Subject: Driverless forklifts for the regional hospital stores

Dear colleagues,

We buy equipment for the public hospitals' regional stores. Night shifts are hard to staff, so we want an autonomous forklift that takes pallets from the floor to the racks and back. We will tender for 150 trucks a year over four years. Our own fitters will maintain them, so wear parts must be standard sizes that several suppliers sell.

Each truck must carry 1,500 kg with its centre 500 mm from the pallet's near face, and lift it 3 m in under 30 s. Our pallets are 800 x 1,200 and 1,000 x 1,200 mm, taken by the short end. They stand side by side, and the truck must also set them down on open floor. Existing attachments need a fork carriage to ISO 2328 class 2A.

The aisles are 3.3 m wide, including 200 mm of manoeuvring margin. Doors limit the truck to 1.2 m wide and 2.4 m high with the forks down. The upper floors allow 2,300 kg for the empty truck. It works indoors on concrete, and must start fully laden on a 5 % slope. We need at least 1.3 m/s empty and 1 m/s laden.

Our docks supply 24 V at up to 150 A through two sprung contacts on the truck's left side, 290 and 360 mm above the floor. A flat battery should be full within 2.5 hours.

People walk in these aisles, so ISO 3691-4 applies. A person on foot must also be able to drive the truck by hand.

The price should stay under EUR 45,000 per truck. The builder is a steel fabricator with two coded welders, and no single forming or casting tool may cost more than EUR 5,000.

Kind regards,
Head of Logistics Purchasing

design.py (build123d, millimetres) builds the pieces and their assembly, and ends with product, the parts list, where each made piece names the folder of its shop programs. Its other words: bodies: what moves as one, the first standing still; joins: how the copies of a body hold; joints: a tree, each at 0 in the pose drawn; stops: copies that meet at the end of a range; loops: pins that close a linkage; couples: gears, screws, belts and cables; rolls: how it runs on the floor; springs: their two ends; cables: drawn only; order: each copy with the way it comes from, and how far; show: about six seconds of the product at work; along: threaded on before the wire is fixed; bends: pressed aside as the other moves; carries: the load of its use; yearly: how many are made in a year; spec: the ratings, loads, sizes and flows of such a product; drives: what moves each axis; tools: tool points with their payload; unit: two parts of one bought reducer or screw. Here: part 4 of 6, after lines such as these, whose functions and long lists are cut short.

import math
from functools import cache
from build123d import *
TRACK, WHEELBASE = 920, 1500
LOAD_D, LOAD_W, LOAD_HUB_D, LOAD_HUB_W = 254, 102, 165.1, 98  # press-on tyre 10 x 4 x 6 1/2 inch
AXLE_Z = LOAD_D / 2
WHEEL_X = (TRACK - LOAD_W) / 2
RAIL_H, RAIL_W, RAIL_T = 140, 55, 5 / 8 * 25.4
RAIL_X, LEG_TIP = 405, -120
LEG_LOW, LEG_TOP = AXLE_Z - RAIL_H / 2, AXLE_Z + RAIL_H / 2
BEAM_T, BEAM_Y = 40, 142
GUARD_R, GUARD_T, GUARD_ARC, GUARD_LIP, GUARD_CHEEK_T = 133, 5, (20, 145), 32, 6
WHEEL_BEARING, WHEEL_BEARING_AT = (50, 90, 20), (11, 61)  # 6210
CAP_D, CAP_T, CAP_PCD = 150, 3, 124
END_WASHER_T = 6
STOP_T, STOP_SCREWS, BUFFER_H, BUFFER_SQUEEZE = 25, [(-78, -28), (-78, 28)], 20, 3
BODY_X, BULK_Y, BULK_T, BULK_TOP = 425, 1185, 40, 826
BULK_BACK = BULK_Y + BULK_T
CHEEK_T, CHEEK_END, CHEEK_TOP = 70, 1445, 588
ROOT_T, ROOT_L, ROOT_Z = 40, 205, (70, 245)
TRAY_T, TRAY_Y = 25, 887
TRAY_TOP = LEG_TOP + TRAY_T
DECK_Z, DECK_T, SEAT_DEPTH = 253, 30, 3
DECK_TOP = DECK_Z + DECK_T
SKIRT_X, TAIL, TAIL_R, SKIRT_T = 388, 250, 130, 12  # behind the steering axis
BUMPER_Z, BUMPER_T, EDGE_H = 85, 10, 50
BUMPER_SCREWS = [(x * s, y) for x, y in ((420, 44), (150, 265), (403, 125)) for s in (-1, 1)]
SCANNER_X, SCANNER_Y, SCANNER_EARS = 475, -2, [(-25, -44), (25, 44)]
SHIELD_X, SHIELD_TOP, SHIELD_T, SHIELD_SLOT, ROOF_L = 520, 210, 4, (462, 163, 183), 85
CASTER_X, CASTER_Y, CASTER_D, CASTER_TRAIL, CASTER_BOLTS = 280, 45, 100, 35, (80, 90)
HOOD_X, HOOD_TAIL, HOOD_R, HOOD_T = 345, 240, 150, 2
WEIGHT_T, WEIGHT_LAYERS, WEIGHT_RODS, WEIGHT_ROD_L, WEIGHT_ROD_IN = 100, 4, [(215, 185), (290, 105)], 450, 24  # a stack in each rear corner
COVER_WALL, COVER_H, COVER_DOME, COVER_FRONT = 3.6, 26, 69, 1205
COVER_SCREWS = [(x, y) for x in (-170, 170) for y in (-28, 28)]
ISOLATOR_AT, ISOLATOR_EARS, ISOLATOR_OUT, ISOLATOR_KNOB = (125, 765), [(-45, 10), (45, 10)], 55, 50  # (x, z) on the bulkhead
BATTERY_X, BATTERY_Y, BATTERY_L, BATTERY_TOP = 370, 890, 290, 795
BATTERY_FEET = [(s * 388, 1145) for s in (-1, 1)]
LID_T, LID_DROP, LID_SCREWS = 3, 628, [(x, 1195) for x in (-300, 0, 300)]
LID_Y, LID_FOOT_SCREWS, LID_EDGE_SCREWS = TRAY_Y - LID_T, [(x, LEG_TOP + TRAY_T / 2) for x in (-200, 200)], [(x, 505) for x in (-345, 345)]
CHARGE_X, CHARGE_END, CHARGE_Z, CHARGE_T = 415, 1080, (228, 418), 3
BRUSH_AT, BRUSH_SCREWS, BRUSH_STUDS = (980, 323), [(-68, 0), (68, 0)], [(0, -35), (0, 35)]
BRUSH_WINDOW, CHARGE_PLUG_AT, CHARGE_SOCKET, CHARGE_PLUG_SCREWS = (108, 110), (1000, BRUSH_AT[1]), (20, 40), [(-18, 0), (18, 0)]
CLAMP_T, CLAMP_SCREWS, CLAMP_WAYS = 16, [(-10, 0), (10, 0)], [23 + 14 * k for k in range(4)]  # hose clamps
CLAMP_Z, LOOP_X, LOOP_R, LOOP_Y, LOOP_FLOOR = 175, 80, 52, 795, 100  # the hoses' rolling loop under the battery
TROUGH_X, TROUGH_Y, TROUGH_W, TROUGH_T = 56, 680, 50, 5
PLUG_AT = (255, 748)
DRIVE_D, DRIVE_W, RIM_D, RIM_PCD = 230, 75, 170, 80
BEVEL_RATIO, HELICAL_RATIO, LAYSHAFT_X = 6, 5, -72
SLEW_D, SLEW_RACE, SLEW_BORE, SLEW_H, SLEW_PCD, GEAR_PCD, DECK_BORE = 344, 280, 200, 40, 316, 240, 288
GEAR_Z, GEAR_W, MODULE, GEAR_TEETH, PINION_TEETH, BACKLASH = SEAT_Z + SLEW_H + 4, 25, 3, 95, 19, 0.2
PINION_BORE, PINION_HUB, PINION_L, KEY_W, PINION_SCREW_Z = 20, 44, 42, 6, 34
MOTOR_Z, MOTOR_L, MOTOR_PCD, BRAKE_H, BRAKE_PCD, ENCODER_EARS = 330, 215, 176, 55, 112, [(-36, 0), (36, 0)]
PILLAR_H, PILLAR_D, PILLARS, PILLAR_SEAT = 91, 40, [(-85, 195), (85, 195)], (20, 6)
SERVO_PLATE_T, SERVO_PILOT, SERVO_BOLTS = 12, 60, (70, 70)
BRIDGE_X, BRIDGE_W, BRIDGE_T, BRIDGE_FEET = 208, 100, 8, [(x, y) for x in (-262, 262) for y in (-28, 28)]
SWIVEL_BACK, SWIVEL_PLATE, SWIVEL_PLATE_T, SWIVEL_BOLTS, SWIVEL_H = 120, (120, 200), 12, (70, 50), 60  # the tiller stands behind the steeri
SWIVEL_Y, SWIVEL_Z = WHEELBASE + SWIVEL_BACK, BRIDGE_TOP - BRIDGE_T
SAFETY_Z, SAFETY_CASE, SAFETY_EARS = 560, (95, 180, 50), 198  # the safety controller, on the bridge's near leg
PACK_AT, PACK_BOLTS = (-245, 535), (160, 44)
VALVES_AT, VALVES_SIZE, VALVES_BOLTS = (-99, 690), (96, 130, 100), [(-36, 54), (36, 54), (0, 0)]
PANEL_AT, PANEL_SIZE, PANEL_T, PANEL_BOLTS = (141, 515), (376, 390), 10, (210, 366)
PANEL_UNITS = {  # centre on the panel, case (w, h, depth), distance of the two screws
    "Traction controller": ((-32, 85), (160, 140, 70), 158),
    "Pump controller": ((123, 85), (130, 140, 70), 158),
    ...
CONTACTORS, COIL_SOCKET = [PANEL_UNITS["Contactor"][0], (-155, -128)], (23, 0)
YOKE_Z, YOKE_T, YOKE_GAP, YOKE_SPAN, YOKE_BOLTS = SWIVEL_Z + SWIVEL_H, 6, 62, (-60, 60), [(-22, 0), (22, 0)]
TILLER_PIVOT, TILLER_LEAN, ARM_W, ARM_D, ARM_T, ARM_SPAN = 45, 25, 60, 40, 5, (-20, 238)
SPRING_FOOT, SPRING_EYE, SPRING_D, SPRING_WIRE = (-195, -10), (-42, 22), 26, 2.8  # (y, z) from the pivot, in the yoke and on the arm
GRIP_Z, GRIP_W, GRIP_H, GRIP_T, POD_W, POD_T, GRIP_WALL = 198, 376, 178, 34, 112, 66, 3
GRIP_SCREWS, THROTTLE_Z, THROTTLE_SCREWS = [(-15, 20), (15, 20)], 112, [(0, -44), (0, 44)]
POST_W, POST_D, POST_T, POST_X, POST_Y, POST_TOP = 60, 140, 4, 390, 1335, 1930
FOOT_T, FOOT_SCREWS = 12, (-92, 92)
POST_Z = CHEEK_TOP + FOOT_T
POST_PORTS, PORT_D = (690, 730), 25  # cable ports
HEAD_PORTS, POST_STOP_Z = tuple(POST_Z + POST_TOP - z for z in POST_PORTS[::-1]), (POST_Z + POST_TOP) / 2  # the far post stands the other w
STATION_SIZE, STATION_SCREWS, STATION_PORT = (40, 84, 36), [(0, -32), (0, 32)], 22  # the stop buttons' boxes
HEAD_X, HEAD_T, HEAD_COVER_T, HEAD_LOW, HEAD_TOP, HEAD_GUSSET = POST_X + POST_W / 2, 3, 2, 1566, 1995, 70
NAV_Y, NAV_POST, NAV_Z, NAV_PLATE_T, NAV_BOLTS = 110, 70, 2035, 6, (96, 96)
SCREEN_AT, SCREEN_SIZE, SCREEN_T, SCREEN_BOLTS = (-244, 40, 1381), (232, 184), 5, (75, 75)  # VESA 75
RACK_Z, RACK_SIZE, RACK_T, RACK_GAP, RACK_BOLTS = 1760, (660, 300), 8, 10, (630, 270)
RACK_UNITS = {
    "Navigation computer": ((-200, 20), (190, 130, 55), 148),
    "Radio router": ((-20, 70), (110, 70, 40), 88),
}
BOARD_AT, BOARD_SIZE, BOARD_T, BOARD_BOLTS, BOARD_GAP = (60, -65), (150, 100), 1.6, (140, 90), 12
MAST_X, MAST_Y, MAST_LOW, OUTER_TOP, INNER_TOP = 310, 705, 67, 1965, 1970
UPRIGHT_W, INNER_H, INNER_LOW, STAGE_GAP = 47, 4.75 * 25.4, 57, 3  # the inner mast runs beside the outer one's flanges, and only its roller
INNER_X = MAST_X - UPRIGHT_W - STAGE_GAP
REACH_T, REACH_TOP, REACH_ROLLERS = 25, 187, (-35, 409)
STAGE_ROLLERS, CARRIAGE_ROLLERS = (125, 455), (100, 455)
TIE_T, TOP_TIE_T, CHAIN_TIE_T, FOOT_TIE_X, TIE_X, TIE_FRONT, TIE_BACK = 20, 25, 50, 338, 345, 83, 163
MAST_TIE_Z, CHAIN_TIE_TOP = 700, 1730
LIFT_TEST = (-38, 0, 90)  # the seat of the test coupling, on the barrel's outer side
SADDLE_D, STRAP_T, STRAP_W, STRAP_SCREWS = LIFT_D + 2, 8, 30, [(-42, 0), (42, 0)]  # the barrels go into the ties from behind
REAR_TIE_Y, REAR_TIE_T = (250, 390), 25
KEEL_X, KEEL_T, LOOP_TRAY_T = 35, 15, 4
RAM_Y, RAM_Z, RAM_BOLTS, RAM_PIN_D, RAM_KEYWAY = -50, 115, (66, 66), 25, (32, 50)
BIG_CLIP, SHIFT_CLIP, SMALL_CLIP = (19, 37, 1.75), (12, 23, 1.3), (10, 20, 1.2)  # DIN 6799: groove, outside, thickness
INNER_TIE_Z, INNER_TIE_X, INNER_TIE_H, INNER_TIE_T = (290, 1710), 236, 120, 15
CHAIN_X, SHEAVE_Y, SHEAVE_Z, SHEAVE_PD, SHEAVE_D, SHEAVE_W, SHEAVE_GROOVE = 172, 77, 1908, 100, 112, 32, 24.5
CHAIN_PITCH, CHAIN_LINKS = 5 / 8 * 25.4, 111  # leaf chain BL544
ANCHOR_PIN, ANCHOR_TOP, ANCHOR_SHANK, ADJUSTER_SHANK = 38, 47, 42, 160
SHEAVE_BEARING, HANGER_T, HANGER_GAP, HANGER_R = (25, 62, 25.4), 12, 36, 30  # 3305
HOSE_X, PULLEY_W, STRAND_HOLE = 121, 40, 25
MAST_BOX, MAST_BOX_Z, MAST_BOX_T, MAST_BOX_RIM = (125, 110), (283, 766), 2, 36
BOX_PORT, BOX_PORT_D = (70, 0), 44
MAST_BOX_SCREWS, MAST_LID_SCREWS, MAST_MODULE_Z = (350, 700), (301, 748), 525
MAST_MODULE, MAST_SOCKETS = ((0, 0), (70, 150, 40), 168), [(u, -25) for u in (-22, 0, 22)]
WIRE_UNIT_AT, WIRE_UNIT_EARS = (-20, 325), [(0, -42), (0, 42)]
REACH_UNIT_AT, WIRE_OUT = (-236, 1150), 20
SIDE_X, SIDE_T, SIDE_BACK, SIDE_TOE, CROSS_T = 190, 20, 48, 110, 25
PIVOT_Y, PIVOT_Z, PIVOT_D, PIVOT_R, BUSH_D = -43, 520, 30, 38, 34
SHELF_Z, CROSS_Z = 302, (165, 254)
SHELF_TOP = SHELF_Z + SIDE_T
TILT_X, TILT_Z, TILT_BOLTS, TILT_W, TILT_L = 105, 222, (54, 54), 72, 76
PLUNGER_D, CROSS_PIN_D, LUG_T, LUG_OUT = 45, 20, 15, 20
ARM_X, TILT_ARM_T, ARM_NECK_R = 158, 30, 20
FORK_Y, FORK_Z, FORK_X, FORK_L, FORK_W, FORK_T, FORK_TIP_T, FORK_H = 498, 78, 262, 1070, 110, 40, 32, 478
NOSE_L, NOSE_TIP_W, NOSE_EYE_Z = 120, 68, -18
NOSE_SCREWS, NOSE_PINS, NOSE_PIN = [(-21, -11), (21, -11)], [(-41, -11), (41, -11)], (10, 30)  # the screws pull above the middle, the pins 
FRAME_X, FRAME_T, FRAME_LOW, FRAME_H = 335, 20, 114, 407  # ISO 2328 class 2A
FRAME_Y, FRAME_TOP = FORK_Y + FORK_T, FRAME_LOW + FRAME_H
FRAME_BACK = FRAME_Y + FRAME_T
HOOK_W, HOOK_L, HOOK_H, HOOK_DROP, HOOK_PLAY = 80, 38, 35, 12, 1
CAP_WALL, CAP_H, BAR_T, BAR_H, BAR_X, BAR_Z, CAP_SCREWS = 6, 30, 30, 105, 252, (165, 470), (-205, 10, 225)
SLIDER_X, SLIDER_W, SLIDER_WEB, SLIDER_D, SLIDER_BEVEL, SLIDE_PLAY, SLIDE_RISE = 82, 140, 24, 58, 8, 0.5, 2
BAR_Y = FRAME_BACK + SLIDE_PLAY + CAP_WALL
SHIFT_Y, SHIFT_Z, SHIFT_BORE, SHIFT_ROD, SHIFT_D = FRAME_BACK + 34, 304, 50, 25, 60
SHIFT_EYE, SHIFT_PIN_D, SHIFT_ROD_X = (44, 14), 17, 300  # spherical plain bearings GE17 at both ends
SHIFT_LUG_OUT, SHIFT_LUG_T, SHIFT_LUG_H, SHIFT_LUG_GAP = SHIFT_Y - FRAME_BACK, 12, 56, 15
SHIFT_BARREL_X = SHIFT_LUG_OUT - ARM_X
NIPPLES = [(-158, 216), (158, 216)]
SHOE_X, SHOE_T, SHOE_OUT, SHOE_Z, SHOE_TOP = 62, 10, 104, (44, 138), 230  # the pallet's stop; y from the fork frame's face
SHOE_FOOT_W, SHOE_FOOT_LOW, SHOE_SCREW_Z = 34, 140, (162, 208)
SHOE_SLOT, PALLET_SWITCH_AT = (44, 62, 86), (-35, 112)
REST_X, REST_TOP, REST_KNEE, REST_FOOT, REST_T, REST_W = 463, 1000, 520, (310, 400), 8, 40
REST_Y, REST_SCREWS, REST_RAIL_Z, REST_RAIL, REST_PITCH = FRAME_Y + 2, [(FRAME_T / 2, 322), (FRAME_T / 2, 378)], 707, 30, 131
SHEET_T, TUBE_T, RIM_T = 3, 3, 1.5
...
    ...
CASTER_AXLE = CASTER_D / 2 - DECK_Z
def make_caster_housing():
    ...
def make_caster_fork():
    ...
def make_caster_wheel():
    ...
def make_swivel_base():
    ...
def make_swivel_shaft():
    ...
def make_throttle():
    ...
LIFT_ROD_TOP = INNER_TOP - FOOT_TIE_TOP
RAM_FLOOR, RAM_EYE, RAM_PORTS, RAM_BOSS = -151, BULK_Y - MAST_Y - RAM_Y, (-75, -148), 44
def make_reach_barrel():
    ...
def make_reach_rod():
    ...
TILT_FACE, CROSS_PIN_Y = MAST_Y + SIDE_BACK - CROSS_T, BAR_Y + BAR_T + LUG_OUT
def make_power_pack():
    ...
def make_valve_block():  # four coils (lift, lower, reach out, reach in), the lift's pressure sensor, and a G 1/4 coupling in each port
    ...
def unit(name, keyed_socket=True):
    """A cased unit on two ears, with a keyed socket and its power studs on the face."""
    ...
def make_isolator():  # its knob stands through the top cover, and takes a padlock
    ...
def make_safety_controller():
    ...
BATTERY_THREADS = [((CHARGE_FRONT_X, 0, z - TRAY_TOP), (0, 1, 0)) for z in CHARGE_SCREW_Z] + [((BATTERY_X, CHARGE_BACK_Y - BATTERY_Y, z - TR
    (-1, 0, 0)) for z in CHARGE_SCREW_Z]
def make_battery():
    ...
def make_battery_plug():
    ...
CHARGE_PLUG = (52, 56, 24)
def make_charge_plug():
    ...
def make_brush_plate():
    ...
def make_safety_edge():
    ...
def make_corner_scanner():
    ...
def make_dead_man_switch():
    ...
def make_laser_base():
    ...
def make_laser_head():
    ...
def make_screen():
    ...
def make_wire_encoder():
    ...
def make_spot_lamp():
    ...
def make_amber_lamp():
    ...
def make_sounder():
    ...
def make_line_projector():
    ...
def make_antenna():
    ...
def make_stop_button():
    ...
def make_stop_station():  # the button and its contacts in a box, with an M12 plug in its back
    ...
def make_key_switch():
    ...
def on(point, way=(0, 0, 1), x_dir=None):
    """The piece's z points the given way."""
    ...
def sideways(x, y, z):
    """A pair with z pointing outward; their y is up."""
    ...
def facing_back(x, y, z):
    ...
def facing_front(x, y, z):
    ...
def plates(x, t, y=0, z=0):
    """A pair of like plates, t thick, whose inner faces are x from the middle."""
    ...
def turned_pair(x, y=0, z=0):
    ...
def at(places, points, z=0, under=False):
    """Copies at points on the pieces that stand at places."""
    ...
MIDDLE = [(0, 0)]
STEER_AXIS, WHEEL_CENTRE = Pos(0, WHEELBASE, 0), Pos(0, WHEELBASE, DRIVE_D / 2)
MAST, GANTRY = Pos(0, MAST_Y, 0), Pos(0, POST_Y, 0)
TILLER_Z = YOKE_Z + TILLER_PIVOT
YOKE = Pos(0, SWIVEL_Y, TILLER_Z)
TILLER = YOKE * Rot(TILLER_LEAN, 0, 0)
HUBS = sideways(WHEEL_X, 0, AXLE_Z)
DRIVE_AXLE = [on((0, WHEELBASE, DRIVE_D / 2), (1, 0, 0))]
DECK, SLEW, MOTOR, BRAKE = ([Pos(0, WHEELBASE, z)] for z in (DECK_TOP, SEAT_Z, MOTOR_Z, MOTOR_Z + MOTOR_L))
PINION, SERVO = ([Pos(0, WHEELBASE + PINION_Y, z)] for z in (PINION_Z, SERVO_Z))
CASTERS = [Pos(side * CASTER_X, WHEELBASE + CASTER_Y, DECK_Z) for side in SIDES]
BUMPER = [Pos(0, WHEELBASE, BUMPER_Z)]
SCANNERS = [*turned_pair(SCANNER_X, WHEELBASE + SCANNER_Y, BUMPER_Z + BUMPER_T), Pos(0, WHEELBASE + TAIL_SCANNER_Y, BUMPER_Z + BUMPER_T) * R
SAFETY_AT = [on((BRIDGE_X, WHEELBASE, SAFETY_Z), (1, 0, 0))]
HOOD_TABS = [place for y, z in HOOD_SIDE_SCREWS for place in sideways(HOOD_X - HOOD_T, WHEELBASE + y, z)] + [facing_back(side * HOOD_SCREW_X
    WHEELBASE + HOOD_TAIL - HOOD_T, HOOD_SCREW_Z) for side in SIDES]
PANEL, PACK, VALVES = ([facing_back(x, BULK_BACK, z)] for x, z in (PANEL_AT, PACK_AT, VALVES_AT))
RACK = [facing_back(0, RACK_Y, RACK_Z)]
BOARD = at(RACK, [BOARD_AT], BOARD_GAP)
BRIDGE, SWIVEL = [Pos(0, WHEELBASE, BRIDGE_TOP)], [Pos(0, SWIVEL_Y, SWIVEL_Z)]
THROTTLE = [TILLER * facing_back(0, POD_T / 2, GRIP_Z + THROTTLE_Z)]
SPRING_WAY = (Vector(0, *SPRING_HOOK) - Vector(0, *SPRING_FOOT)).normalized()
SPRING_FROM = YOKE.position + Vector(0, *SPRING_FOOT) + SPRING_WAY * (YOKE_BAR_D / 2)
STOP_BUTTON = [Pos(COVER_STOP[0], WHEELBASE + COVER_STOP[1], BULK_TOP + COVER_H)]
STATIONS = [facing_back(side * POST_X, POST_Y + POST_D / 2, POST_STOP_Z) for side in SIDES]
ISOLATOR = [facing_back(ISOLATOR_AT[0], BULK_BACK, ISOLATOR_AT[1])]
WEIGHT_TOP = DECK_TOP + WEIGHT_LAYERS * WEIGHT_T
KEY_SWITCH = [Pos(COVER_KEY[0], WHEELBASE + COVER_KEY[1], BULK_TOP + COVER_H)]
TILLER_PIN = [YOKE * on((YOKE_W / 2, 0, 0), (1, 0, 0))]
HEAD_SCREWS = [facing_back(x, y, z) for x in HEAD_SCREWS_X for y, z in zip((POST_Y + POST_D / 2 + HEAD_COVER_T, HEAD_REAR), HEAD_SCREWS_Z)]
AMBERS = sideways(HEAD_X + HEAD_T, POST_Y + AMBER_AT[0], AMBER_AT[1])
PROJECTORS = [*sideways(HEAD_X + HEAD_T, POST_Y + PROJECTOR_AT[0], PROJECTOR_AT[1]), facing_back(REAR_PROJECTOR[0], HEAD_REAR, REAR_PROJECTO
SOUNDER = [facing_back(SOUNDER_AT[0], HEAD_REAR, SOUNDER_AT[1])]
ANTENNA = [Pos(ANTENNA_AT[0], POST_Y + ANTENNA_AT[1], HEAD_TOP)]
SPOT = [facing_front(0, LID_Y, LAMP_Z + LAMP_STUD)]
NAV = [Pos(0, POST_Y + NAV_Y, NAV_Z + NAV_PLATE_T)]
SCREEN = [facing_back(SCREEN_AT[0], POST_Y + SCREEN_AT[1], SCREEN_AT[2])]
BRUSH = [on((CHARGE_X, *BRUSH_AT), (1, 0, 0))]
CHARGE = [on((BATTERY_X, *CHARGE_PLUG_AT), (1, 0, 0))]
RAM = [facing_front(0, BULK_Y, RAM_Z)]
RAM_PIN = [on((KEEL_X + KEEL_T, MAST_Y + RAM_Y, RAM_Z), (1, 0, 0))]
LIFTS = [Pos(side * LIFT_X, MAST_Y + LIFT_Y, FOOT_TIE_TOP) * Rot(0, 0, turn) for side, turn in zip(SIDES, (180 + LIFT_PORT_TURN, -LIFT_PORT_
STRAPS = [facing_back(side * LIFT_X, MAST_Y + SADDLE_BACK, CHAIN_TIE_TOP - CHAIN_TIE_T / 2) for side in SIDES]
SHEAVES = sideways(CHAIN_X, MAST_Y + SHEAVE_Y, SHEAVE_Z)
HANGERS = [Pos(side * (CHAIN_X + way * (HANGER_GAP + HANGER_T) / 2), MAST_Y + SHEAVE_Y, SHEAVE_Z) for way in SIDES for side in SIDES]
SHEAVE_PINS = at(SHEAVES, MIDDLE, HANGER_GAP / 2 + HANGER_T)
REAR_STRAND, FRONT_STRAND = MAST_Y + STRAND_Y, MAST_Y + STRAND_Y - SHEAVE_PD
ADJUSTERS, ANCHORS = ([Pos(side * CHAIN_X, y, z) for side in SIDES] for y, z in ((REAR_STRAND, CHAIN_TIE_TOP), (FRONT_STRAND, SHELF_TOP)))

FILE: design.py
# A new chain leaves the adjuster 68 to be drawn down: 3.9 % of its length, and more than two links
ADJUSTER_RISE = round(2 * (SHEAVE_Z - ANCHOR_PIN) - CHAIN_TIE_TOP - SHELF_TOP + math.pi * SHEAVE_PD / 2 - CHAIN_LINKS * CHAIN_PITCH)
CLAMPS = [*(facing_back(side * LOOP_X, BULK_BACK, CLAMP_Z) for side in SIDES), *(facing_back(side * LOOP_BACK_X, MAST_Y + REAR_TIE_Y[1], CLAMP_Z) for side in SIDES),
          *(facing_front(side * LOOP_FRONT_X, MAST_Y + REAR_TIE_Y[0], CLAMP_Z) for side in SIDES),
          *(Pos(side * STRAND_CLAMP_X, REAR_STRAND, CHAIN_TIE_TOP) * Rot(0, 0, 90 * side) for side in SIDES)]
TILTS = [facing_front(side * TILT_X, TILT_FACE, TILT_Z) for side in SIDES]
SHIFT = [on((SHIFT_BARREL_X, SHIFT_Y, SHIFT_Z), (1, 0, 0))]
CLEVISES = [on((SHIFT_BARREL_X, SHIFT_Y, SHIFT_Z), (0, 1, 0)), on((SHIFT_ROD_X, SHIFT_Y, SHIFT_Z), (0, 0, 1), (0, 1, 0))]  # crossed, so that the fork frame floats both ways
SHIFT_PINS = at(CLEVISES, MIDDLE, SHIFT_LUG_GAP / 2 + SHIFT_LUG_T)
BARS = [Pos(0, BAR_Y, BAR_Z[1]), Pos(0, BAR_Y, BAR_Z[0]) * Rot(0, 180, 0)]
SLIDE_STRIPS = [bar * place for bar in BARS for place in (  # on each bar's edge, front and back
    Pos(0, BAR_T / 2, 0), on((0, 0, CAP_WALL - CAP_H / 2), (0, -1, 0), (-1, 0, 0)), facing_back(0, BAR_T, CAP_WALL - CAP_H / 2))]
FORKS = [Pos(side * FORK_X, FORK_Y, FORK_Z) for side in SIDES]
NOSES = [fork * Pos(0, -FORK_L, 0) for fork in FORKS]
LIFT_ENCODER = [on((MAST_X, MAST_Y + WIRE_UNIT_AT[0], WIRE_UNIT_AT[1]), (1, 0, 0))]
REACH_ENCODER = [on((*REACH_UNIT_AT, LEG_TOP), (0, 0, -1), (0, 1, 0))]
MAST_BOX_AT = Pos(-MAST_X, MAST_Y, 0) * Rot(0, 0, 180)
MAST_BOX_FLOOR = [on((-MAST_X - MAST_BOX_T, MAST_Y, 0), (-1, 0, 0), (0, -1, 0))]
FRAME_FRONT = [facing_front(0, FRAME_Y, 0)]
SEAT_VALVES, MODULE_ON = ([facing_front(x, MAST_Y + SIDE_BACK - VALVE_PLATE_T, z)] for x, z in (SEAT_VALVES_AT, MODULE_AT))
CAMERA = [Pos(0, FRAME_Y + CAMERA_Y, CAMERA_Z[1] + SHEET_T)]


def rollers(x, stations, turn=0):
    """The side rollers' axes lie along y in the mast; turned, they stand upright in the legs."""
    return [place * Rot(0, 0, turn) for y, z in stations for place in sideways(x, MAST_Y + y, z)]


REACH_STATIONS, STAGE_STATIONS, CARRIAGE_STATIONS = [(y, AXLE_Z) for y in REACH_ROLLERS], [(0, z) for z in STAGE_ROLLERS], [(0, z) for z in CARRIAGE_ROLLERS]
BIG_ROLLERS = rollers(REACH_ROLLER_X, REACH_STATIONS, 90) + rollers(STAGE_ROLLER_X, STAGE_STATIONS)
SMALL_ROLLERS = rollers(CARRIAGE_ROLLER_X, CARRIAGE_STATIONS)
WHEEL_BEARINGS = [hub * Pos(0, 0, z) for z in WHEEL_BEARING_AT for hub in HUBS]

PLACES = {
    "Bulkhead": [Pos(0, BULK_Y, 0)],
    "Leg rail": [Pos(RAIL_X, 0, AXLE_Z), Pos(-RAIL_X, 0, AXLE_Z) * Rot(0, 180, 0)],
    "Leg beam": plates(RAIL_X, BEAM_T, BEAM_Y, AXLE_Z),
    "Guard cheek": plates(RAIL_X - GUARD_CHEEK_T, GUARD_CHEEK_T, 0, AXLE_Z),
    "Wheel guard": plates(RAIL_X, WHEEL_X + LOAD_W - RAIL_X, 0, AXLE_Z),
    "Stub axle": sideways(RAIL_X, 0, AXLE_Z),
    "Cheek": [Pos(side * (BODY_X - CHEEK_T / 2), POST_Y, 0) for side in SIDES],
    "Leg root": plates(BODY_X, ROOT_T, BULK_Y),
    "Battery tray": [Pos(0, TRAY_Y, LEG_TOP)],
    "Deck": [Pos(0, WHEELBASE, DECK_Z)],
    "Skirt": [STEER_AXIS],
    "Bumper plate": BUMPER,
    "Corner shield": [Pos(0, CHEEK_END - SHIELD_T / 2, 0) * Rot(0, 0, turn) for turn in (0, 180)],
    "Corner roof": [Pos(0, WHEELBASE, SHIELD_TOP + SHIELD_T / 2) * Rot(0, turn, 0) for turn in (0, 180)],
    "Hose trough": [Pos(side * TROUGH_X, BULK_Y, LOOP_FLOOR - TROUGH_T) * Rot(0, turn, 0) for side, turn in zip(SIDES, (0, -90))],
    "Hood tab": HOOD_TABS,
    "Counterweight": [Pos(0, WHEELBASE, DECK_TOP + (k + flip) * WEIGHT_T) * Rot(0, 180 * flip, 0) for k in range(WEIGHT_LAYERS) for flip in (0, 1)],
    "Weight rod": at([STEER_AXIS], mirrored(WEIGHT_RODS), DECK_TOP - WEIGHT_ROD_IN + WEIGHT_ROD_L),
    "Weight washer": at([STEER_AXIS], mirrored(WEIGHT_RODS), WEIGHT_TOP),
    "Weight nut": at([STEER_AXIS], mirrored(WEIGHT_RODS), WEIGHT_TOP + 3),
    "Load hub": HUBS,
    "Load tyre": at(HUBS, MIDDLE, LOAD_W / 2),
    "Wheel bearing inner": WHEEL_BEARINGS,
    "Wheel bearing outer": WHEEL_BEARINGS,
    "Bearing spacer": at(HUBS, MIDDLE, WHEEL_BEARING_AT[0] + WHEEL_BEARING[2]),
    "Axle washer": at(HUBS, MIDDLE, WHEEL_BEARING_AT[1] + WHEEL_BEARING[2]),
    "Axle bolt": at(HUBS, MIDDLE, WHEEL_BEARING_AT[1] + WHEEL_BEARING[2] + END_WASHER_T),
    "Hub cap": at(HUBS, MIDDLE, LOAD_HUB_W),
    "Hub cap screw": at(HUBS, circle_of(3, CAP_PCD, 50), LOAD_HUB_W + CAP_T),
    "Reach stop": plates(RAIL_X - RAIL_T - STOP_T, STOP_T, 0, AXLE_Z),
    "Reach stop screw": [on((side * (RAIL_X - RAIL_T - STOP_T), y, AXLE_Z + z), (-side, 0, 0)) for y, z in STOP_SCREWS for side in SIDES],
    "Buffer": [facing_back(side * BUFFER_X, STOP_FACE, AXLE_Z) for side in SIDES] + [facing_front(side * BUFFER_X, BULK_Y, AXLE_Z) for side in SIDES],
    "Caster housing": CASTERS,
    "Caster fork": CASTERS,
    "Caster wheel": [caster * on((0, CASTER_TRAIL, CASTER_AXLE), (1, 0, 0)) for caster in CASTERS],
    "Caster screw": at(CASTERS, grid(CASTER_BOLTS), -10, True),
    "Safety edge": BUMPER,
    "Safety edge screw": at(BUMPER, BUMPER_SCREWS, BUMPER_T),
    "Corner scanner": SCANNERS,
    "Corner scanner screw": at(SCANNERS, SCANNER_EARS, 5),
    "Gearbox case": [WHEEL_CENTRE],
    "Gearbox output": DRIVE_AXLE,
    "Gearbox layshaft": [WHEEL_CENTRE * Pos(LAYSHAFT_X, 0, 0)],
    "Gearbox input": [WHEEL_CENTRE],
    "Drive rim": DRIVE_AXLE,
    "Drive tyre": DRIVE_AXLE,
    "Rim screw": at(DRIVE_AXLE, circle_of(5, RIM_PCD), RIM_WEB[1]),
    "Slewing outer": SLEW,
    "Slewing inner": SLEW,
    "Slewing screw": at(SLEW, circle_of(8, SLEW_PCD, 22.5), SLEW_H),
    "Steering gear": [Pos(0, WHEELBASE, GEAR_Z)],
    "Steering gear screw": at([STEER_AXIS], circle_of(8, GEAR_PCD), GEAR_Z + GEAR_W),
    "Traction stator": MOTOR,
    "Traction rotor": MOTOR,
    "Motor screw": at(MOTOR, circle_of(6, MOTOR_PCD), 14),
    "Brake body": BRAKE,
    "Brake disc": BRAKE,
    "Brake screw": at(BRAKE, circle_of(3, BRAKE_PCD, 90), BRAKE_H),
    "Traction encoder": at(BRAKE, MIDDLE, BRAKE_H),
    "Traction encoder screw": at(BRAKE, ENCODER_EARS, BRAKE_H + 3),
    "Servo pillar": at(DECK, PILLARS),
    "Servo plate": at(SERVO, MIDDLE, -SERVO_PLATE_T),
    "Pillar screw": at([STEER_AXIS], PILLARS, SERVO_Z),
    "Steering servo": SERVO,
    "Servo shaft": PINION,
    "Servo screw": at(SERVO, grid(SERVO_BOLTS), 10),
    "Pinion key": PINION,
    "Steering pinion": PINION,
    "Pinion set screw": [PINION[0] * on((0, PINION_BORE / 2 + 10, PINION_SCREW_Z), (0, 1, 0))],
    "Power pack": PACK,
    "Power pack screw": at(PACK, grid(PACK_BOLTS), 12),
    "Valve block": VALVES,
    "Valve block screw": at(VALVES, VALVES_BOLTS, 66),
    "Controller panel": PANEL,
    "Panel screw": at(PANEL, grid(PANEL_BOLTS), PANEL_T),
    **{name: at(PANEL, CONTACTORS if name == "Contactor" else [layout[0]], PANEL_T) for name, layout in PANEL_UNITS.items()},
    "Controller screw": at(PANEL, PANEL_SCREWS, PANEL_T + 4),
    "Battery": [Pos(0, BATTERY_Y, TRAY_TOP)],
    "Battery screw": at([Pos()], BATTERY_FEET, TRAY_TOP + 10),
    "Battery plug": [facing_back(PLUG_AT[0], BATTERY_Y + BATTERY_L, PLUG_AT[1])],
    "Isolator": ISOLATOR,
    "Isolator screw": at(ISOLATOR, ISOLATOR_EARS, 4),
    "Charge plug": CHARGE,
    "Charge plug screw": at(CHARGE, CHARGE_PLUG_SCREWS, CHARGE_PLUG[2]),
    "Charge box": [Pos()],
    "Charge box top": [Pos(0, 0, CHARGE_Z[1])],
    "Brush plate nut": at(BRUSH, BRUSH_SCREWS, -CHARGE_T, True),
    "Charge box screw": [Pos(0, BATTERY_Y, TRAY_TOP) * on(Vector(point) - Vector(way) * CHARGE_T, tuple(-Vector(way))) for point, way in BATTERY_THREADS],
    "Brush plate": BRUSH,
    "Brush plate screw": at(BRUSH, BRUSH_SCREWS, 12),
    "Battery lid": [Pos(0, LID_Y, BULK_TOP)],
    "Battery lid screw": at([Pos()], LID_SCREWS, BULK_TOP + LID_T) + [facing_front(x, LID_Y, z) for x, z in LID_FOOT_SCREWS + LID_EDGE_SCREWS],
    "Spot lamp": SPOT,
    "Hood": [STEER_AXIS],
    "Hood screw": at(HOOD_TABS, MIDDLE, HOOD_T),
    "Top cover": [Pos(0, WHEELBASE, BULK_TOP)],
    "Rear cover": [Pos(0, WHEELBASE, BULK_TOP)],
    "Top cover washer": at(BRIDGE, COVER_SCREWS, COVER_WALL),
    "Top cover screw": at(BRIDGE, COVER_SCREWS, COVER_WALL + 1.6),
    "Stop button": STOP_BUTTON,
    "Stop station": STATIONS,
    "Stop station screw": at(STATIONS, STATION_SCREWS, 10),
    "Key switch": KEY_SWITCH,
    "Switch nut": at(STOP_BUTTON + KEY_SWITCH, MIDDLE, -COVER_WALL, True),
    "Tiller bridge": DECK,
    "Bridge screw": at(DECK, BRIDGE_FEET, BRIDGE_T),
    "Safety controller": SAFETY_AT,
    "Safety controller screw": at(SAFETY_AT, ears(SAFETY_EARS), 4),
    "Swivel plate": SWIVEL,
    "Swivel base": SWIVEL,
    "Swivel shaft": SWIVEL,
    "Swivel screw": at(SWIVEL, grid(SWIVEL_BOLTS), 8),
    "Yoke base": at(SWIVEL, MIDDLE, SWIVEL_H),
    "Yoke cheek": plates(YOKE_GAP / 2, YOKE_T, SWIVEL_Y, TILLER_Z),
    "Yoke screw": at(SWIVEL, YOKE_BOLTS, SWIVEL_H + YOKE_T),
    "Yoke bar": [YOKE * Pos(0, y, z) for y, z in YOKE_BARS],
    "Dead man switch": [YOKE * on((-YOKE_W / 2, *DEAD_MAN_AT), (-1, 0, 0))],
    "Tiller pivot": TILLER_PIN,
    "Tiller clip": at(TILLER_PIN, MIDDLE, -TILLER_GRIP - SMALL_CLIP[2]),
    "Tiller arm": [TILLER],
    "Spring lug": [TILLER * Pos(0, -ARM_D / 2, SPRING_EYE[1])],
    "Tiller spring": [on(SPRING_FROM, tuple(SPRING_WAY))],
    "Tiller head": [TILLER * Pos(0, 0, GRIP_Z)],
    "Tiller head screw": [TILLER * facing_back(x, POD_T / 2, GRIP_Z + z) for x, z in GRIP_SCREWS],
    "Throttle": THROTTLE,
    "Throttle screw": at(THROTTLE, THROTTLE_SCREWS, 4),
    "Gantry foot": [Pos(side * POST_X, POST_Y, CHEEK_TOP) for side in SIDES],
    "Gantry screw": [Pos(side * POST_X, POST_Y + y, POST_Z) for y in FOOT_SCREWS for side in SIDES],
    "Gantry post": [Pos(POST_X, POST_Y, POST_Z), Pos(-POST_X, POST_Y, POST_TOP) * Rot(0, 180, 0)],
    "Head front": [Pos(0, POST_Y + HEAD_FRONT, HEAD_LOW)],
    "Head side": plates(HEAD_X, HEAD_T, POST_Y, HEAD_LOW),
    "Head roof": [Pos(0, POST_Y, HEAD_TOP)],
    "Head floor": [Pos(0, POST_Y, HEAD_LOW)],
    "Head cover": [Pos(0, POST_Y, HEAD_LOW)],
    "Head cover screw": HEAD_SCREWS,
    "Laser post": [Pos(0, POST_Y + NAV_Y, NAV_FOOT)],
    "Laser plate": at(NAV, MIDDLE, -NAV_PLATE_T),
    "Laser base": NAV,
    "Laser head": NAV,
    "Laser screw": at(NAV, grid(NAV_BOLTS), 6),
    "Screen plate": [Pos(SCREEN_AT[0], POST_Y + SCREEN_AT[1], SCREEN_AT[2])],
    "Screen": SCREEN,
    "Screen screw": at(SCREEN, grid(SCREEN_BOLTS), -SCREEN_T, True),
    "Skirt grommet": sideways(SKIRT_X, WHEELBASE + SCANNER_PORT[0], SCANNER_PORT[1]),
    "Head grommet": [GANTRY * Pos(*SCREEN_PORT, HEAD_LOW + HEAD_T)],
    "Post grommet": [on((POST_X - POST_W / 2, POST_Y, z), (-1, 0, 0)) for z in POST_PORTS + HEAD_PORTS] + [on((POST_W / 2 - POST_X, POST_Y, POST_PORTS[1]), (1, 0, 0))],
    "Hose clamp": CLAMPS,
    "Hose clamp screw": at(CLAMPS, CLAMP_SCREWS, CLAMP_T),
    "Plate standoff": at(RACK, grid(RACK_BOLTS), -RACK_GAP),
    "Equipment plate": RACK,
    "Equipment plate screw": at(RACK, grid(RACK_BOLTS), RACK_T),
    **{name: at(RACK, [layout[0]], RACK_T) for name, layout in RACK_UNITS.items()},
    "Equipment screw": at(RACK, unit_screws(RACK_UNITS), RACK_T + 4),
    "Board standoff": at(BOARD, grid(BOARD_BOLTS), -BOARD_GAP),
    "Interface board": BOARD,
    "Board screw": at(BOARD, grid(BOARD_BOLTS), BOARD_T),
    "Amber lamp": AMBERS,
    "Line projector": PROJECTORS,
    "Sounder": SOUNDER,
    "Antenna": ANTENNA,
    "Lamp nut": at(AMBERS + PROJECTORS[:2] + ANTENNA, MIDDLE, -HEAD_T, True) + at(PROJECTORS[2:] + SOUNDER, MIDDLE, -HEAD_COVER_T, True) + at(SPOT, MIDDLE, -LID_T, True),
    "Reach barrel": RAM,
    "Reach rod": RAM,
    "Reach cylinder screw": at(RAM, grid(RAM_BOLTS), 18),
    "Reach pin": RAM_PIN,
    "E-clip": at(RAM_PIN, MIDDLE, -REACH_GRIP - BIG_CLIP[2]) + at(SHEAVE_PINS, MIDDLE, -SHEAVE_GRIP - BIG_CLIP[2]),
    "Pin set screw": at([MAST], [(side * (KEEL_X + KEEL_T / 2), RAM_Y) for side in SIDES], RAM_Z + RAM_PIN_D / 2 + 20) + at(RAM, MIDDLE, RAM_EYE + RAM_PIN_D / 2 + 20),
    "Wire encoder": REACH_ENCODER + LIFT_ENCODER,
    "Wire encoder screw": at(REACH_ENCODER + LIFT_ENCODER, WIRE_UNIT_EARS, 4),
    "Wire eye screw": [facing_back(REACH_EYE[0], MAST_Y + REAR_TIE_Y[1], REACH_EYE[1]), *at([MAST], [LIFT_EYE], INNER_TOP, True)],
    "Encoder upright": [Pos(MAST_X, MAST_Y, MAST_LOW)],
    "Box upright": [Pos(-MAST_X, MAST_Y, MAST_LOW) * Rot(0, 0, 180)],
    "Reach plate": plates(MAST_X, REACH_T, MAST_Y),
    "Foot tie": [Pos(0, MAST_Y, REACH_TOP)],
    "Mast tie": [Pos(0, MAST_Y, MAST_TIE_Z)],
    "Chain tie": [Pos(0, MAST_Y, CHAIN_TIE_TOP - CHAIN_TIE_T)],
    "Cylinder strap": STRAPS,
    "Strap screw": at(STRAPS, STRAP_SCREWS, STRAP_T),
    "Rear tie": [Pos(0, MAST_Y, REACH_TOP)],
    "Loop tray": [Pos(0, MAST_Y, LOOP_FLOOR - LOOP_TRAY_T / 2) * Rot(0, turn, 0) for turn in (0, 180)],
    "Keel": plates(KEEL_X, KEEL_T, MAST_Y),
    "Reach stub": rollers(MAST_X + REACH_T, REACH_STATIONS, 90),
    "Big roller hub": BIG_ROLLERS,
    "Big roller": BIG_ROLLERS,
    "Lift barrel": LIFTS,
    "Lift rod": LIFTS,
    "Test coupling": [lift * on(LIFT_TEST, (-1, 0, 0)) for lift in LIFTS],
    "Lift foot screw": at(LIFTS, MIDDLE, -TIE_T, True),
    "Lift rod screw": at(LIFTS, MIDDLE, LIFT_ROD_TOP + TOP_TIE_T),
    "Chain adjuster": at(ADJUSTERS, MIDDLE, ADJUSTER_RISE),
    "Adjuster nut": ADJUSTERS,
    "Chain anchor": ANCHORS,
    "Anchor nut": at(ADJUSTERS, MIDDLE, -CHAIN_TIE_T, True) + at(ANCHORS, MIDDLE, -SIDE_T, True),
    "Mast box": [MAST_BOX_AT],
    "Mast box screw": at(MAST_BOX_FLOOR, [(0, z) for z in MAST_BOX_SCREWS]),
    "Mast module": at(MAST_BOX_FLOOR, [(0, MAST_MODULE_Z)]),
    "Mast module screw": at(MAST_BOX_FLOOR, shifted(ears(MAST_MODULE[2]), (0, MAST_MODULE_Z)), 4),
    "Clinch nut": at(MAST_BOX_FLOOR, [(0, z) for z in MAST_LID_SCREWS], MAST_BOX[0] - 3 * MAST_BOX_T, True) + at(HEAD_SCREWS, MIDDLE, -HEAD_COVER_T - HEAD_T, True)
                  + at(FRAME_FRONT, RIM_SCREWS, GUARD_BOX[1] - SHEET_T, True),
    "Mast box grommet": at([MAST_BOX_AT], [BOX_PORT], MAST_BOX_Z[0] + MAST_BOX_T),
    "Mast box lid": [MAST_BOX_AT],
    "Mast lid screw": at(MAST_BOX_FLOOR, [(0, z) for z in MAST_LID_SCREWS], MAST_BOX[0] - MAST_BOX_T),
    "Inner upright": turned_pair(INNER_X, MAST_Y, INNER_LOW),
    "Inner tie": [Pos(0, MAST_Y + INNER_H / 2, z) for z in INNER_TIE_Z],
    "Mast crown": [Pos(0, MAST_Y, INNER_TOP)],
    "Stage stub": rollers(INNER_X, STAGE_STATIONS),
    "Sheave hanger": HANGERS,
    "Hanger set screw": at(HANGERS, MIDDLE, -RAM_PIN_D / 2 - 16, True),
    "Chain sheave": SHEAVES,
    "Sheave bearing inner": at(SHEAVES, MIDDLE, -SHEAVE_BEARING[2] / 2),
    "Sheave bearing outer": at(SHEAVES, MIDDLE, -SHEAVE_BEARING[2] / 2),
    "Sheave spacer": at(SHEAVES, MIDDLE, SHEAVE_BEARING[2] / 2) + at(SHEAVES, MIDDLE, -SHEAVE_BEARING[2] / 2, True),
    "Hose pulley": sideways(HOSE_X, MAST_Y + SHEAVE_Y, SHEAVE_Z),
    "Sheave pin": SHEAVE_PINS,
    "Carriage stop screw": [on((side * (INNER_X - UPRIGHT_W), MAST_Y + y, z), (-side, 0, 0)) for y, z in CARRIAGE_STOPS for side in SIDES],
    "Carriage side": plates(SIDE_X, SIDE_T, MAST_Y),
    "Carriage cross": [Pos(0, MAST_Y + SIDE_BACK, 0)],
    "Carriage shelf": [Pos(0, MAST_Y, SHELF_Z)],
    "Carriage stub": rollers(SIDE_X + SIDE_T, CARRIAGE_STATIONS),
    "Small roller hub": SMALL_ROLLERS,
    "Small roller": SMALL_ROLLERS,
    "Valve plate": [Pos(0, MAST_Y + SIDE_BACK, 0)],
    "Carriage valves": SEAT_VALVES,
    "Carriage valve screw": at(SEAT_VALVES, SEAT_VALVES_BOLTS, SEAT_VALVES_SIZE[2]),
    "Carriage module": MODULE_ON,
    "Carriage module screw": at(MODULE_ON, ears(CARRIAGE_MODULE[2]), 4),
    "Tilt barrel": TILTS,
    "Tilt plunger": TILTS,
    "Tilt cylinder screw": at(TILTS, grid(TILT_BOLTS), TILT_L - 15),
    "Tilt shaft": [on((0, MAST_Y + PIVOT_Y, PIVOT_Z), (1, 0, 0))],

    "Shaft set screw": [Pos(side * (SIDE_X + SIDE_T / 2), MAST_Y + PIVOT_Y, PIVOT_Z + PIVOT_D / 2 + 20) for side in SIDES],
    "Tilt arm": plates(ARM_X, TILT_ARM_T, MAST_Y)[:1],
    "Anchor arm": plates(ARM_X, TILT_ARM_T, MAST_Y)[1:],
    "Tilt bush": sideways(ARM_X + TILT_ARM_T, MAST_Y + PIVOT_Y, PIVOT_Z),
    "Tilt bar": BARS,
    "Tilt lug": [Pos(side * TILT_X + way * (PLUNGER_D + LUG_T + 1) / 2, CROSS_PIN_Y, TILT_Z) for side in SIDES for way in SIDES],
    "Slide strip": SLIDE_STRIPS,
    "Slide strip screw": at(SLIDE_STRIPS, [(x, 0) for x in CAP_SCREWS], CAP_WALL - 0.98),
    "Shift barrel": SHIFT,
    "Shift rod": SHIFT,
    "Shift pin": SHIFT_PINS,
    "Shift clip": [place * Rot(0, 0, turn) for place, turn in zip(at(SHIFT_PINS, MIDDLE, -SHIFT_GRIP - SHIFT_CLIP[2]), (180, 90))],
    "Fork frame": [Pos(0, FRAME_Y, 0)],
    "Top hook": [Pos(0, FRAME_BACK, BAR_Z[1] + CAP_WALL)],
    "Slider hook": [Pos(side * SLIDER_X, FRAME_BACK, BAR_Z[0] - CAP_WALL - SLIDE_RISE) * Rot(0, 180, 0) for side in SIDES],
    "Shift lug": [clevis * Pos(0, 0, side * (SHIFT_LUG_GAP + SHIFT_LUG_T) / 2) for clevis in CLEVISES for side in SIDES],
    "Shoe cheek": plates(SHOE_X - SHOE_T, SHOE_T, FRAME_Y),
    "Shoe face": [Pos(0, FRAME_Y - SHOE_OUT, 0)],
    "Shoe foot": plates(SHOE_X, SHOE_FOOT_W, FRAME_Y),
    "Shoe screw": at(FRAME_FRONT, SHOE_SCREWS, SHOE_T),
    "Grease nipple": at(FRAME_FRONT, NIPPLES),
    "Fork": FORKS,
    "Lead potting": FORKS,
    "Fork socket": [fork * on((FORK_W / 2, *GROOVE_PATH[-1]), (1, 0, 0)) for fork in FORKS],
    "Fork lock": at(FORKS, [LOCK_AT], HOOK_TOP + HOOK_H),
    "Nose pin": [nose * facing_front(x, NOSE_PIN[1] / 2, z) for nose in NOSES for x, z in NOSE_PINS],
    "Fork nose": NOSES,
    "Nose screw": [nose * facing_front(x, -NOSE_SEAT, z) for nose in NOSES for x, z in NOSE_SCREWS],
    "Photocell": [nose * facing_front(0, NOSE_MOUTH[1] - NOSE_L, NOSE_EYE_Z) for nose in NOSES],
    "Backrest hoop": [Pos(0, REST_Y, 0)],
    "Backrest rail": [Pos(0, REST_Y, REST_RAIL_Z)],
    "Backrest bar": [Pos((k - 2.5) * REST_PITCH, REST_Y, REST_RAIL_Z + REST_RAIL / 2) for k in range(6)],
    "Backrest screw": [place for y, z in REST_SCREWS for place in sideways(FRAME_X + REST_T, FRAME_Y + y, z)],
    "Pallet scanner": [Pos(0, FRAME_Y, 0)],
    "Pallet scanner screw": at(FRAME_FRONT, LOW_SCANNER_SCREWS, 6),
    "Pallet switch": [facing_back(PALLET_SWITCH_AT[0], FRAME_Y - SHOE_OUT + SHOE_T, PALLET_SWITCH_AT[1])],
    "Scanner guard": [Pos(0, FRAME_Y, 0)],
    "Guard rim": [Pos(0, FRAME_Y, GUARD_Z[1])],
    "Guard rim screw": at(FRAME_FRONT, RIM_SCREWS, GUARD_BOX[1] + RIM_T),
    "Camera housing": [Pos(0, FRAME_Y, 0)],
    "Camera shelf": [Pos(0, FRAME_Y, CAMERA_Z[1])],
    "Housing screw": at(FRAME_FRONT, HOUSING_SCREWS, SHEET_T),
    "Camera": CAMERA,
    "Camera screw": at(CAMERA, CAMERA_BOLTS, -SHEET_T, True),
}

CAP_SCREW_SIZES = {  # ISO 4762
    "Reach stop screw": (12, 40), "Caster screw": (10, 30), "Corner scanner screw": (5, 14), "Rim screw": (10, 30), "Slewing screw": (10, 60), "Steering gear screw": (10, 80),
    "Motor screw": (8, 30), "Brake screw": (6, 65), "Traction encoder screw": (4, 10), "Pillar screw": (12, 130), "Servo screw": (6, 20), "Power pack screw": (10, 30),
    "Valve block screw": (8, 80), "Panel screw": (8, 20), "Controller screw": (5, 12), "Battery screw": (12, 30), "Bridge screw": (10, 30), "Swivel screw": (6, 16),
    "Yoke screw": (8, 16), "Gantry screw": (12, 35), "Laser screw": (5, 12), "Screen screw": (4, 12), "Equipment plate screw": (5, 14), "Equipment screw": (5, 12),
    "Board screw": (3, 6), "Reach cylinder screw": (12, 35), "Wire encoder screw": (5, 12), "Lift foot screw": (12, 35), "Lift rod screw": (12, 45), "Mast box screw": (5, 10),
    "Mast module screw": (5, 14), "Carriage stop screw": (8, 16), "Carriage valve screw": (6, 65), "Carriage module screw": (5, 12), "Tilt cylinder screw": (8, 80),
    "Nose screw": (10, 45), "Backrest screw": (10, 25), "Pallet scanner screw": (6, 20), "Camera screw": (4, 10), "Hose clamp screw": (6, 25),
    "Safety controller screw": (5, 12), "Strap screw": (8, 25), "Isolator screw": (6, 14), "Charge plug screw": (5, 35), "Stop station screw": (5, 16),
    "Shoe screw": (8, 20),
}
BUTTON_SCREW_SIZES = {  # ISO 7380
    "Hub cap screw": (6, 12), "Safety edge screw": (6, 20), "Charge box screw": (6, 12), "Brush plate screw": (6, 20), "Battery lid screw": (6, 12), "Hood screw": (6, 12),
    "Top cover screw": (6, 12), "Tiller head screw": (5, 20), "Head cover screw": (5, 10), "Mast lid screw": (5, 10), "Guard rim screw": (5, 8), "Housing screw": (6, 20),
    "Wire eye screw": (5, 8),
}


def copies(name, piece):
    return [place * piece for place in PLACES[name]]


def screws(name):
    return copies(name, cap_screw(*CAP_SCREW_SIZES[name]) if name in CAP_SCREW_SIZES else button_screw(*BUTTON_SCREW_SIZES[name]))


if __name__ == "__main__":
    assembly = Compound(children=[
        *copies("Bulkhead", make_bulkhead()),  # Bulkhead
        *copies("Leg rail", make_leg_rail()),  # Leg rail
        *copies("Leg beam", make_leg_beam()),  # Leg beam
        *copies("Guard cheek", make_guard_cheek()),  # Guard cheek
        *copies("Wheel guard", make_wheel_guard()),  # Wheel guard
        *copies("Stub axle", make_stub_axle()),  # Stub axle
        *copies("Cheek", make_cheek()),  # Cheek
        *copies("Leg root", make_leg_root()),  # Leg root
        *copies("Battery tray", make_battery_tray()),  # Battery tray
        *copies("Deck", make_deck()),  # Deck
        *copies("Skirt", make_skirt()),  # Skirt
        *copies("Bumper plate", make_bumper_plate()),  # Bumper plate
        *copies("Corner shield", make_corner_shield()),  # Corner shield
        *copies("Corner roof", make_corner_roof()),  # Corner roof
        *copies("Hose trough", make_hose_trough()),  # Hose trough
        *copies("Hood tab", make_hood_tab()),  # Hood tab
        *copies("Counterweight", make_counterweight()),  # Counterweight
        *copies("Weight rod", plain([*shank(16, WEIGHT_ROD_L), (0, 0)])),  # Weight rod
        *copies("Weight washer", sleeve(17, 30, 0, 3)),  # Weight washer
        *copies("Weight nut", lock_nut(16, 24, 14.8, 19.6)),  # Weight nut
        *copies("Load hub", make_load_hub()),  # Load hub
        *copies("Load tyre", tyre(LOAD_HUB_D, LOAD_D, LOAD_W)),  # Load tyre
        *copies("Wheel bearing inner", bearing_ring(WHEEL_BEARING, False)),  # Wheel bearing inner
        *copies("Wheel bearing outer", bearing_ring(WHEEL_BEARING, True)),  # Wheel bearing outer
        *copies("Bearing spacer", make_bearing_spacer()),  # Bearing spacer
        *copies("Axle washer", make_axle_washer()),  # Axle washer
        *copies("Axle bolt", hexagon_bolt(16, 35, 24, 10)),  # Axle bolt
        *copies("Hub cap", make_hub_cap()),  # Hub cap
        *screws("Hub cap screw"),  # Hub cap screw
        *copies("Reach stop", make_reach_stop()),  # Reach stop
        *screws("Reach stop screw"),  # Reach stop screw
        *copies("Buffer", make_buffer()),  # Buffer
        *copies("Caster housing", make_caster_housing()),  # Caster housing
        *copies("Caster fork", make_caster_fork()),  # Caster fork
        *copies("Caster wheel", make_caster_wheel()),  # Caster wheel
        *screws("Caster screw"),  # Caster screw
        *copies("Safety edge", make_safety_edge()),  # Safety edge
        *screws("Safety edge screw"),  # Safety edge screw
        *copies("Corner scanner", make_corner_scanner()),  # Corner scanner
        *screws("Corner scanner screw"),  # Corner scanner screw
        *copies("Gearbox case", make_gearbox_case()),  # Gearbox case
        *copies("Gearbox output", make_gearbox_output()),  # Gearbox output
        *copies("Gearbox layshaft", make_gearbox_layshaft()),  # Gearbox layshaft
        *copies("Gearbox input", make_gearbox_input()),  # Gearbox input
        *copies("Drive rim", make_drive_rim()),  # Drive rim
        *copies("Drive tyre", tyre(RIM_D, DRIVE_D, DRIVE_W)),  # Drive tyre
        *screws("Rim screw"),  # Rim screw
        *copies("Slewing outer", make_slewing_outer()),  # Slewing outer
        *copies("Slewing inner", make_slewing_inner()),  # Slewing inner
        *screws("Slewing screw"),  # Slewing screw
        *copies("Steering gear", make_steering_gear()),  # Steering gear
        *screws("Steering gear screw"),  # Steering gear screw
        *copies("Traction stator", make_traction_stator()),  # Traction stator
        *copies("Traction rotor", make_traction_rotor()),  # Traction rotor
        *screws("Motor screw"),  # Motor screw
        *copies("Brake body", make_brake_body()),  # Brake body
        *copies("Brake disc", make_brake_disc()),  # Brake disc
        *screws("Brake screw"),  # Brake screw
        *copies("Traction encoder", make_traction_encoder()),  # Traction encoder
        *screws("Traction encoder screw"),  # Traction encoder screw
        *copies("Servo pillar", make_servo_pillar()),  # Servo pillar
        *copies("Servo plate", make_servo_plate()),  # Servo plate
        *screws("Pillar screw"),  # Pillar screw
        *copies("Steering servo", make_steering_servo()),  # Steering servo
        *copies("Servo shaft", make_servo_shaft()),  # Servo shaft
        *screws("Servo screw"),  # Servo screw
        *copies("Pinion key", make_key()),  # Pinion key
        *copies("Steering pinion", make_steering_pinion()),  # Steering pinion
        *copies("Pinion set screw", pin(6, -10, 0)),  # Pinion set screw
        *copies("Power pack", make_power_pack()),  # Power pack
        *screws("Power pack screw"),  # Power pack screw
        *copies("Valve block", make_valve_block()),  # Valve block
        *screws("Valve block screw"),  # Valve block screw
        *copies("Controller panel", make_controller_panel()),  # Controller panel
        *screws("Panel screw"),  # Panel screw
        *copies("Traction controller", unit("Traction controller")),  # Traction controller
        *copies("Pump controller", unit("Pump controller")),  # Pump controller
        *copies("Steering driver", unit("Steering driver")),  # Steering driver
        *copies("Converter", unit("Converter")),  # Converter
        *copies("Contactor", unit("Contactor", False)),  # Contactor
        *copies("Main fuse", unit("Main fuse", False)),  # Main fuse
        *copies("Branch fuses", unit("Branch fuses", False)),  # Branch fuses
        *screws("Controller screw"),  # Controller screw
        *copies("Battery", make_battery()),  # Battery
        *screws("Battery screw"),  # Battery screw
        *copies("Battery plug", make_battery_plug()),  # Battery plug
        *copies("Isolator", make_isolator()),  # Isolator
        *screws("Isolator screw"),  # Isolator screw
        *copies("Charge plug", make_charge_plug()),  # Charge plug
        *screws("Charge plug screw"),  # Charge plug screw
        *copies("Charge box", make_charge_box()),  # Charge box
        *copies("Charge box top", make_charge_box_top()),  # Charge box top
        *copies("Brush plate nut", clinch_nut(6, 11, 4)),  # Brush plate nut
        *screws("Charge box screw"),  # Charge box screw
        *copies("Brush plate", make_brush_plate()),  # Brush plate
        *screws("Brush plate screw"),  # Brush plate screw
        *copies("Battery lid", make_battery_lid()),  # Battery lid
        *screws("Battery lid screw"),  # Battery lid screw
        *copies("Spot lamp", make_spot_lamp()),  # Spot lamp
        *copies("Hood", make_hood()),  # Hood
        *screws("Hood screw"),  # Hood screw
        *copies("Top cover", make_top_cover()),  # Top cover
        *copies("Rear cover", make_rear_cover()),  # Rear cover
        *copies("Top cover washer", sleeve(6.4, 18, 0, 1.6)),  # Top cover washer
        *screws("Top cover screw"),  # Top cover screw
        *copies("Stop button", make_stop_button()),  # Stop button
        *copies("Stop station", make_stop_station()),  # Stop station
        *screws("Stop station screw"),  # Stop station screw
        *copies("Key switch", make_key_switch()),  # Key switch
        *copies("Switch nut", nut(22, 28, 6)),  # Switch nut
        *copies("Tiller bridge", make_tiller_bridge()),  # Tiller bridge
        *copies("Swivel plate", make_swivel_plate()),  # Swivel plate
        *screws("Bridge screw"),  # Bridge screw
        *copies("Safety controller", make_safety_controller()),  # Safety controller
        *screws("Safety controller screw"),  # Safety controller screw
        *copies("Swivel base", make_swivel_base()),  # Swivel base
        *copies("Swivel shaft", make_swivel_shaft()),  # Swivel shaft
        *screws("Swivel screw"),  # Swivel screw
        *copies("Yoke base", make_yoke_base()),  # Yoke base
        *copies("Yoke cheek", make_yoke_cheek()),  # Yoke cheek
        *screws("Yoke screw"),  # Yoke screw
        *copies("Yoke bar", make_yoke_bar()),  # Yoke bar
        *copies("Dead man switch", make_dead_man_switch()),  # Dead man switch
        *copies("Tiller pivot", make_tiller_pivot()),  # Tiller pivot
        *copies("Tiller clip", e_clip(SMALL_CLIP)),  # Tiller clip
        *copies("Tiller arm", make_tiller_arm()),  # Tiller arm
        *copies("Spring lug", make_spring_lug()),  # Spring lug
        *copies("Tiller spring", make_tiller_spring()),  # Tiller spring
        *copies("Tiller head", make_tiller_head()),  # Tiller head
        *screws("Tiller head screw"),  # Tiller head screw
        *copies("Throttle", make_throttle()),  # Throttle
        *copies("Throttle screw", plain([*shank(4.2, 16), (4, 0), (4, 3, 1.5), (0, 3)])),  # Throttle screw
        *copies("Gantry foot", make_gantry_foot()),  # Gantry foot
        *screws("Gantry screw"),  # Gantry screw
        *copies("Gantry post", make_gantry_post()),  # Gantry post
        *copies("Head front", make_head_front()),  # Head front
        *copies("Head side", make_head_side()),  # Head side
        *copies("Head roof", make_head_roof()),  # Head roof
        *copies("Head floor", make_head_floor()),  # Head floor
        *copies("Head cover", make_head_cover()),  # Head cover
        *screws("Head cover screw"),  # Head cover screw
        *copies("Laser post", make_laser_post()),  # Laser post
        *copies("Laser plate", make_laser_plate()),  # Laser plate
        *copies("Laser base", make_laser_base()),  # Laser base
        *copies("Laser head", make_laser_head()),  # Laser head
        *screws("Laser screw"),  # Laser screw
        *copies("Screen plate", make_screen_plate()),  # Screen plate
        *copies("Screen", make_screen()),  # Screen
        *screws("Screen screw"),  # Screen screw
        *copies("Skirt grommet", grommet(PORT_D, SKIRT_T)),  # Skirt grommet
        *copies("Head grommet", grommet(PORT_D, HEAD_T)),  # Head grommet
        *copies("Post grommet", grommet(PORT_D, POST_T)),  # Post grommet
        *copies("Hose clamp", make_hose_clamp()),  # Hose clamp
        *screws("Hose clamp screw"),  # Hose clamp screw
        *copies("Plate standoff", sleeve(5, STANDOFF_HOLE[5], 0, RACK_GAP)),  # Plate standoff
        *copies("Equipment plate", make_equipment_plate()),  # Equipment plate
        *screws("Equipment plate screw"),  # Equipment plate screw
        *copies("Navigation computer", unit("Navigation computer")),  # Navigation computer
        *copies("Radio router", unit("Radio router")),  # Radio router
        *screws("Equipment screw"),  # Equipment screw
        *copies("Board standoff", sleeve(3, STANDOFF_HOLE[3], 0, BOARD_GAP)),  # Board standoff
        *copies("Interface board", make_interface_board()),  # Interface board
        *screws("Board screw"),  # Board screw
        *copies("Amber lamp", make_amber_lamp()),  # Amber lamp
        *copies("Line projector", make_line_projector()),  # Line projector
        *copies("Sounder", make_sounder()),  # Sounder
        *copies("Antenna", make_antenna()),  # Antenna
        *copies("Lamp nut", nut(12, 18, 6)),  # Lamp nut
        *copies("Reach barrel", make_reach_barrel()),  # Reach barrel
        *copies("Reach rod", make_reach_rod()),  # Reach rod
        *screws("Reach cylinder screw"),  # Reach cylinder screw
        *copies("Reach pin", make_reach_pin()),  # Reach pin
        *copies("E-clip", e_clip(BIG_CLIP)),  # E-clip
        *copies("Pin set screw", pin(8, -20, 0)),  # Pin set screw
        *copies("Wire encoder", make_wire_encoder()),  # Wire encoder
        *screws("Wire encoder screw"),  # Wire encoder screw
        *screws("Wire eye screw"),  # Wire eye screw
        *copies("Encoder upright", make_encoder_upright()),  # Encoder upright
        *copies("Box upright", make_box_upright()),  # Box upright
        *copies("Reach plate", make_reach_plate()),  # Reach plate
        *copies("Foot tie", make_foot_tie()),  # Foot tie
        *copies("Mast tie", make_mast_tie()),  # Mast tie
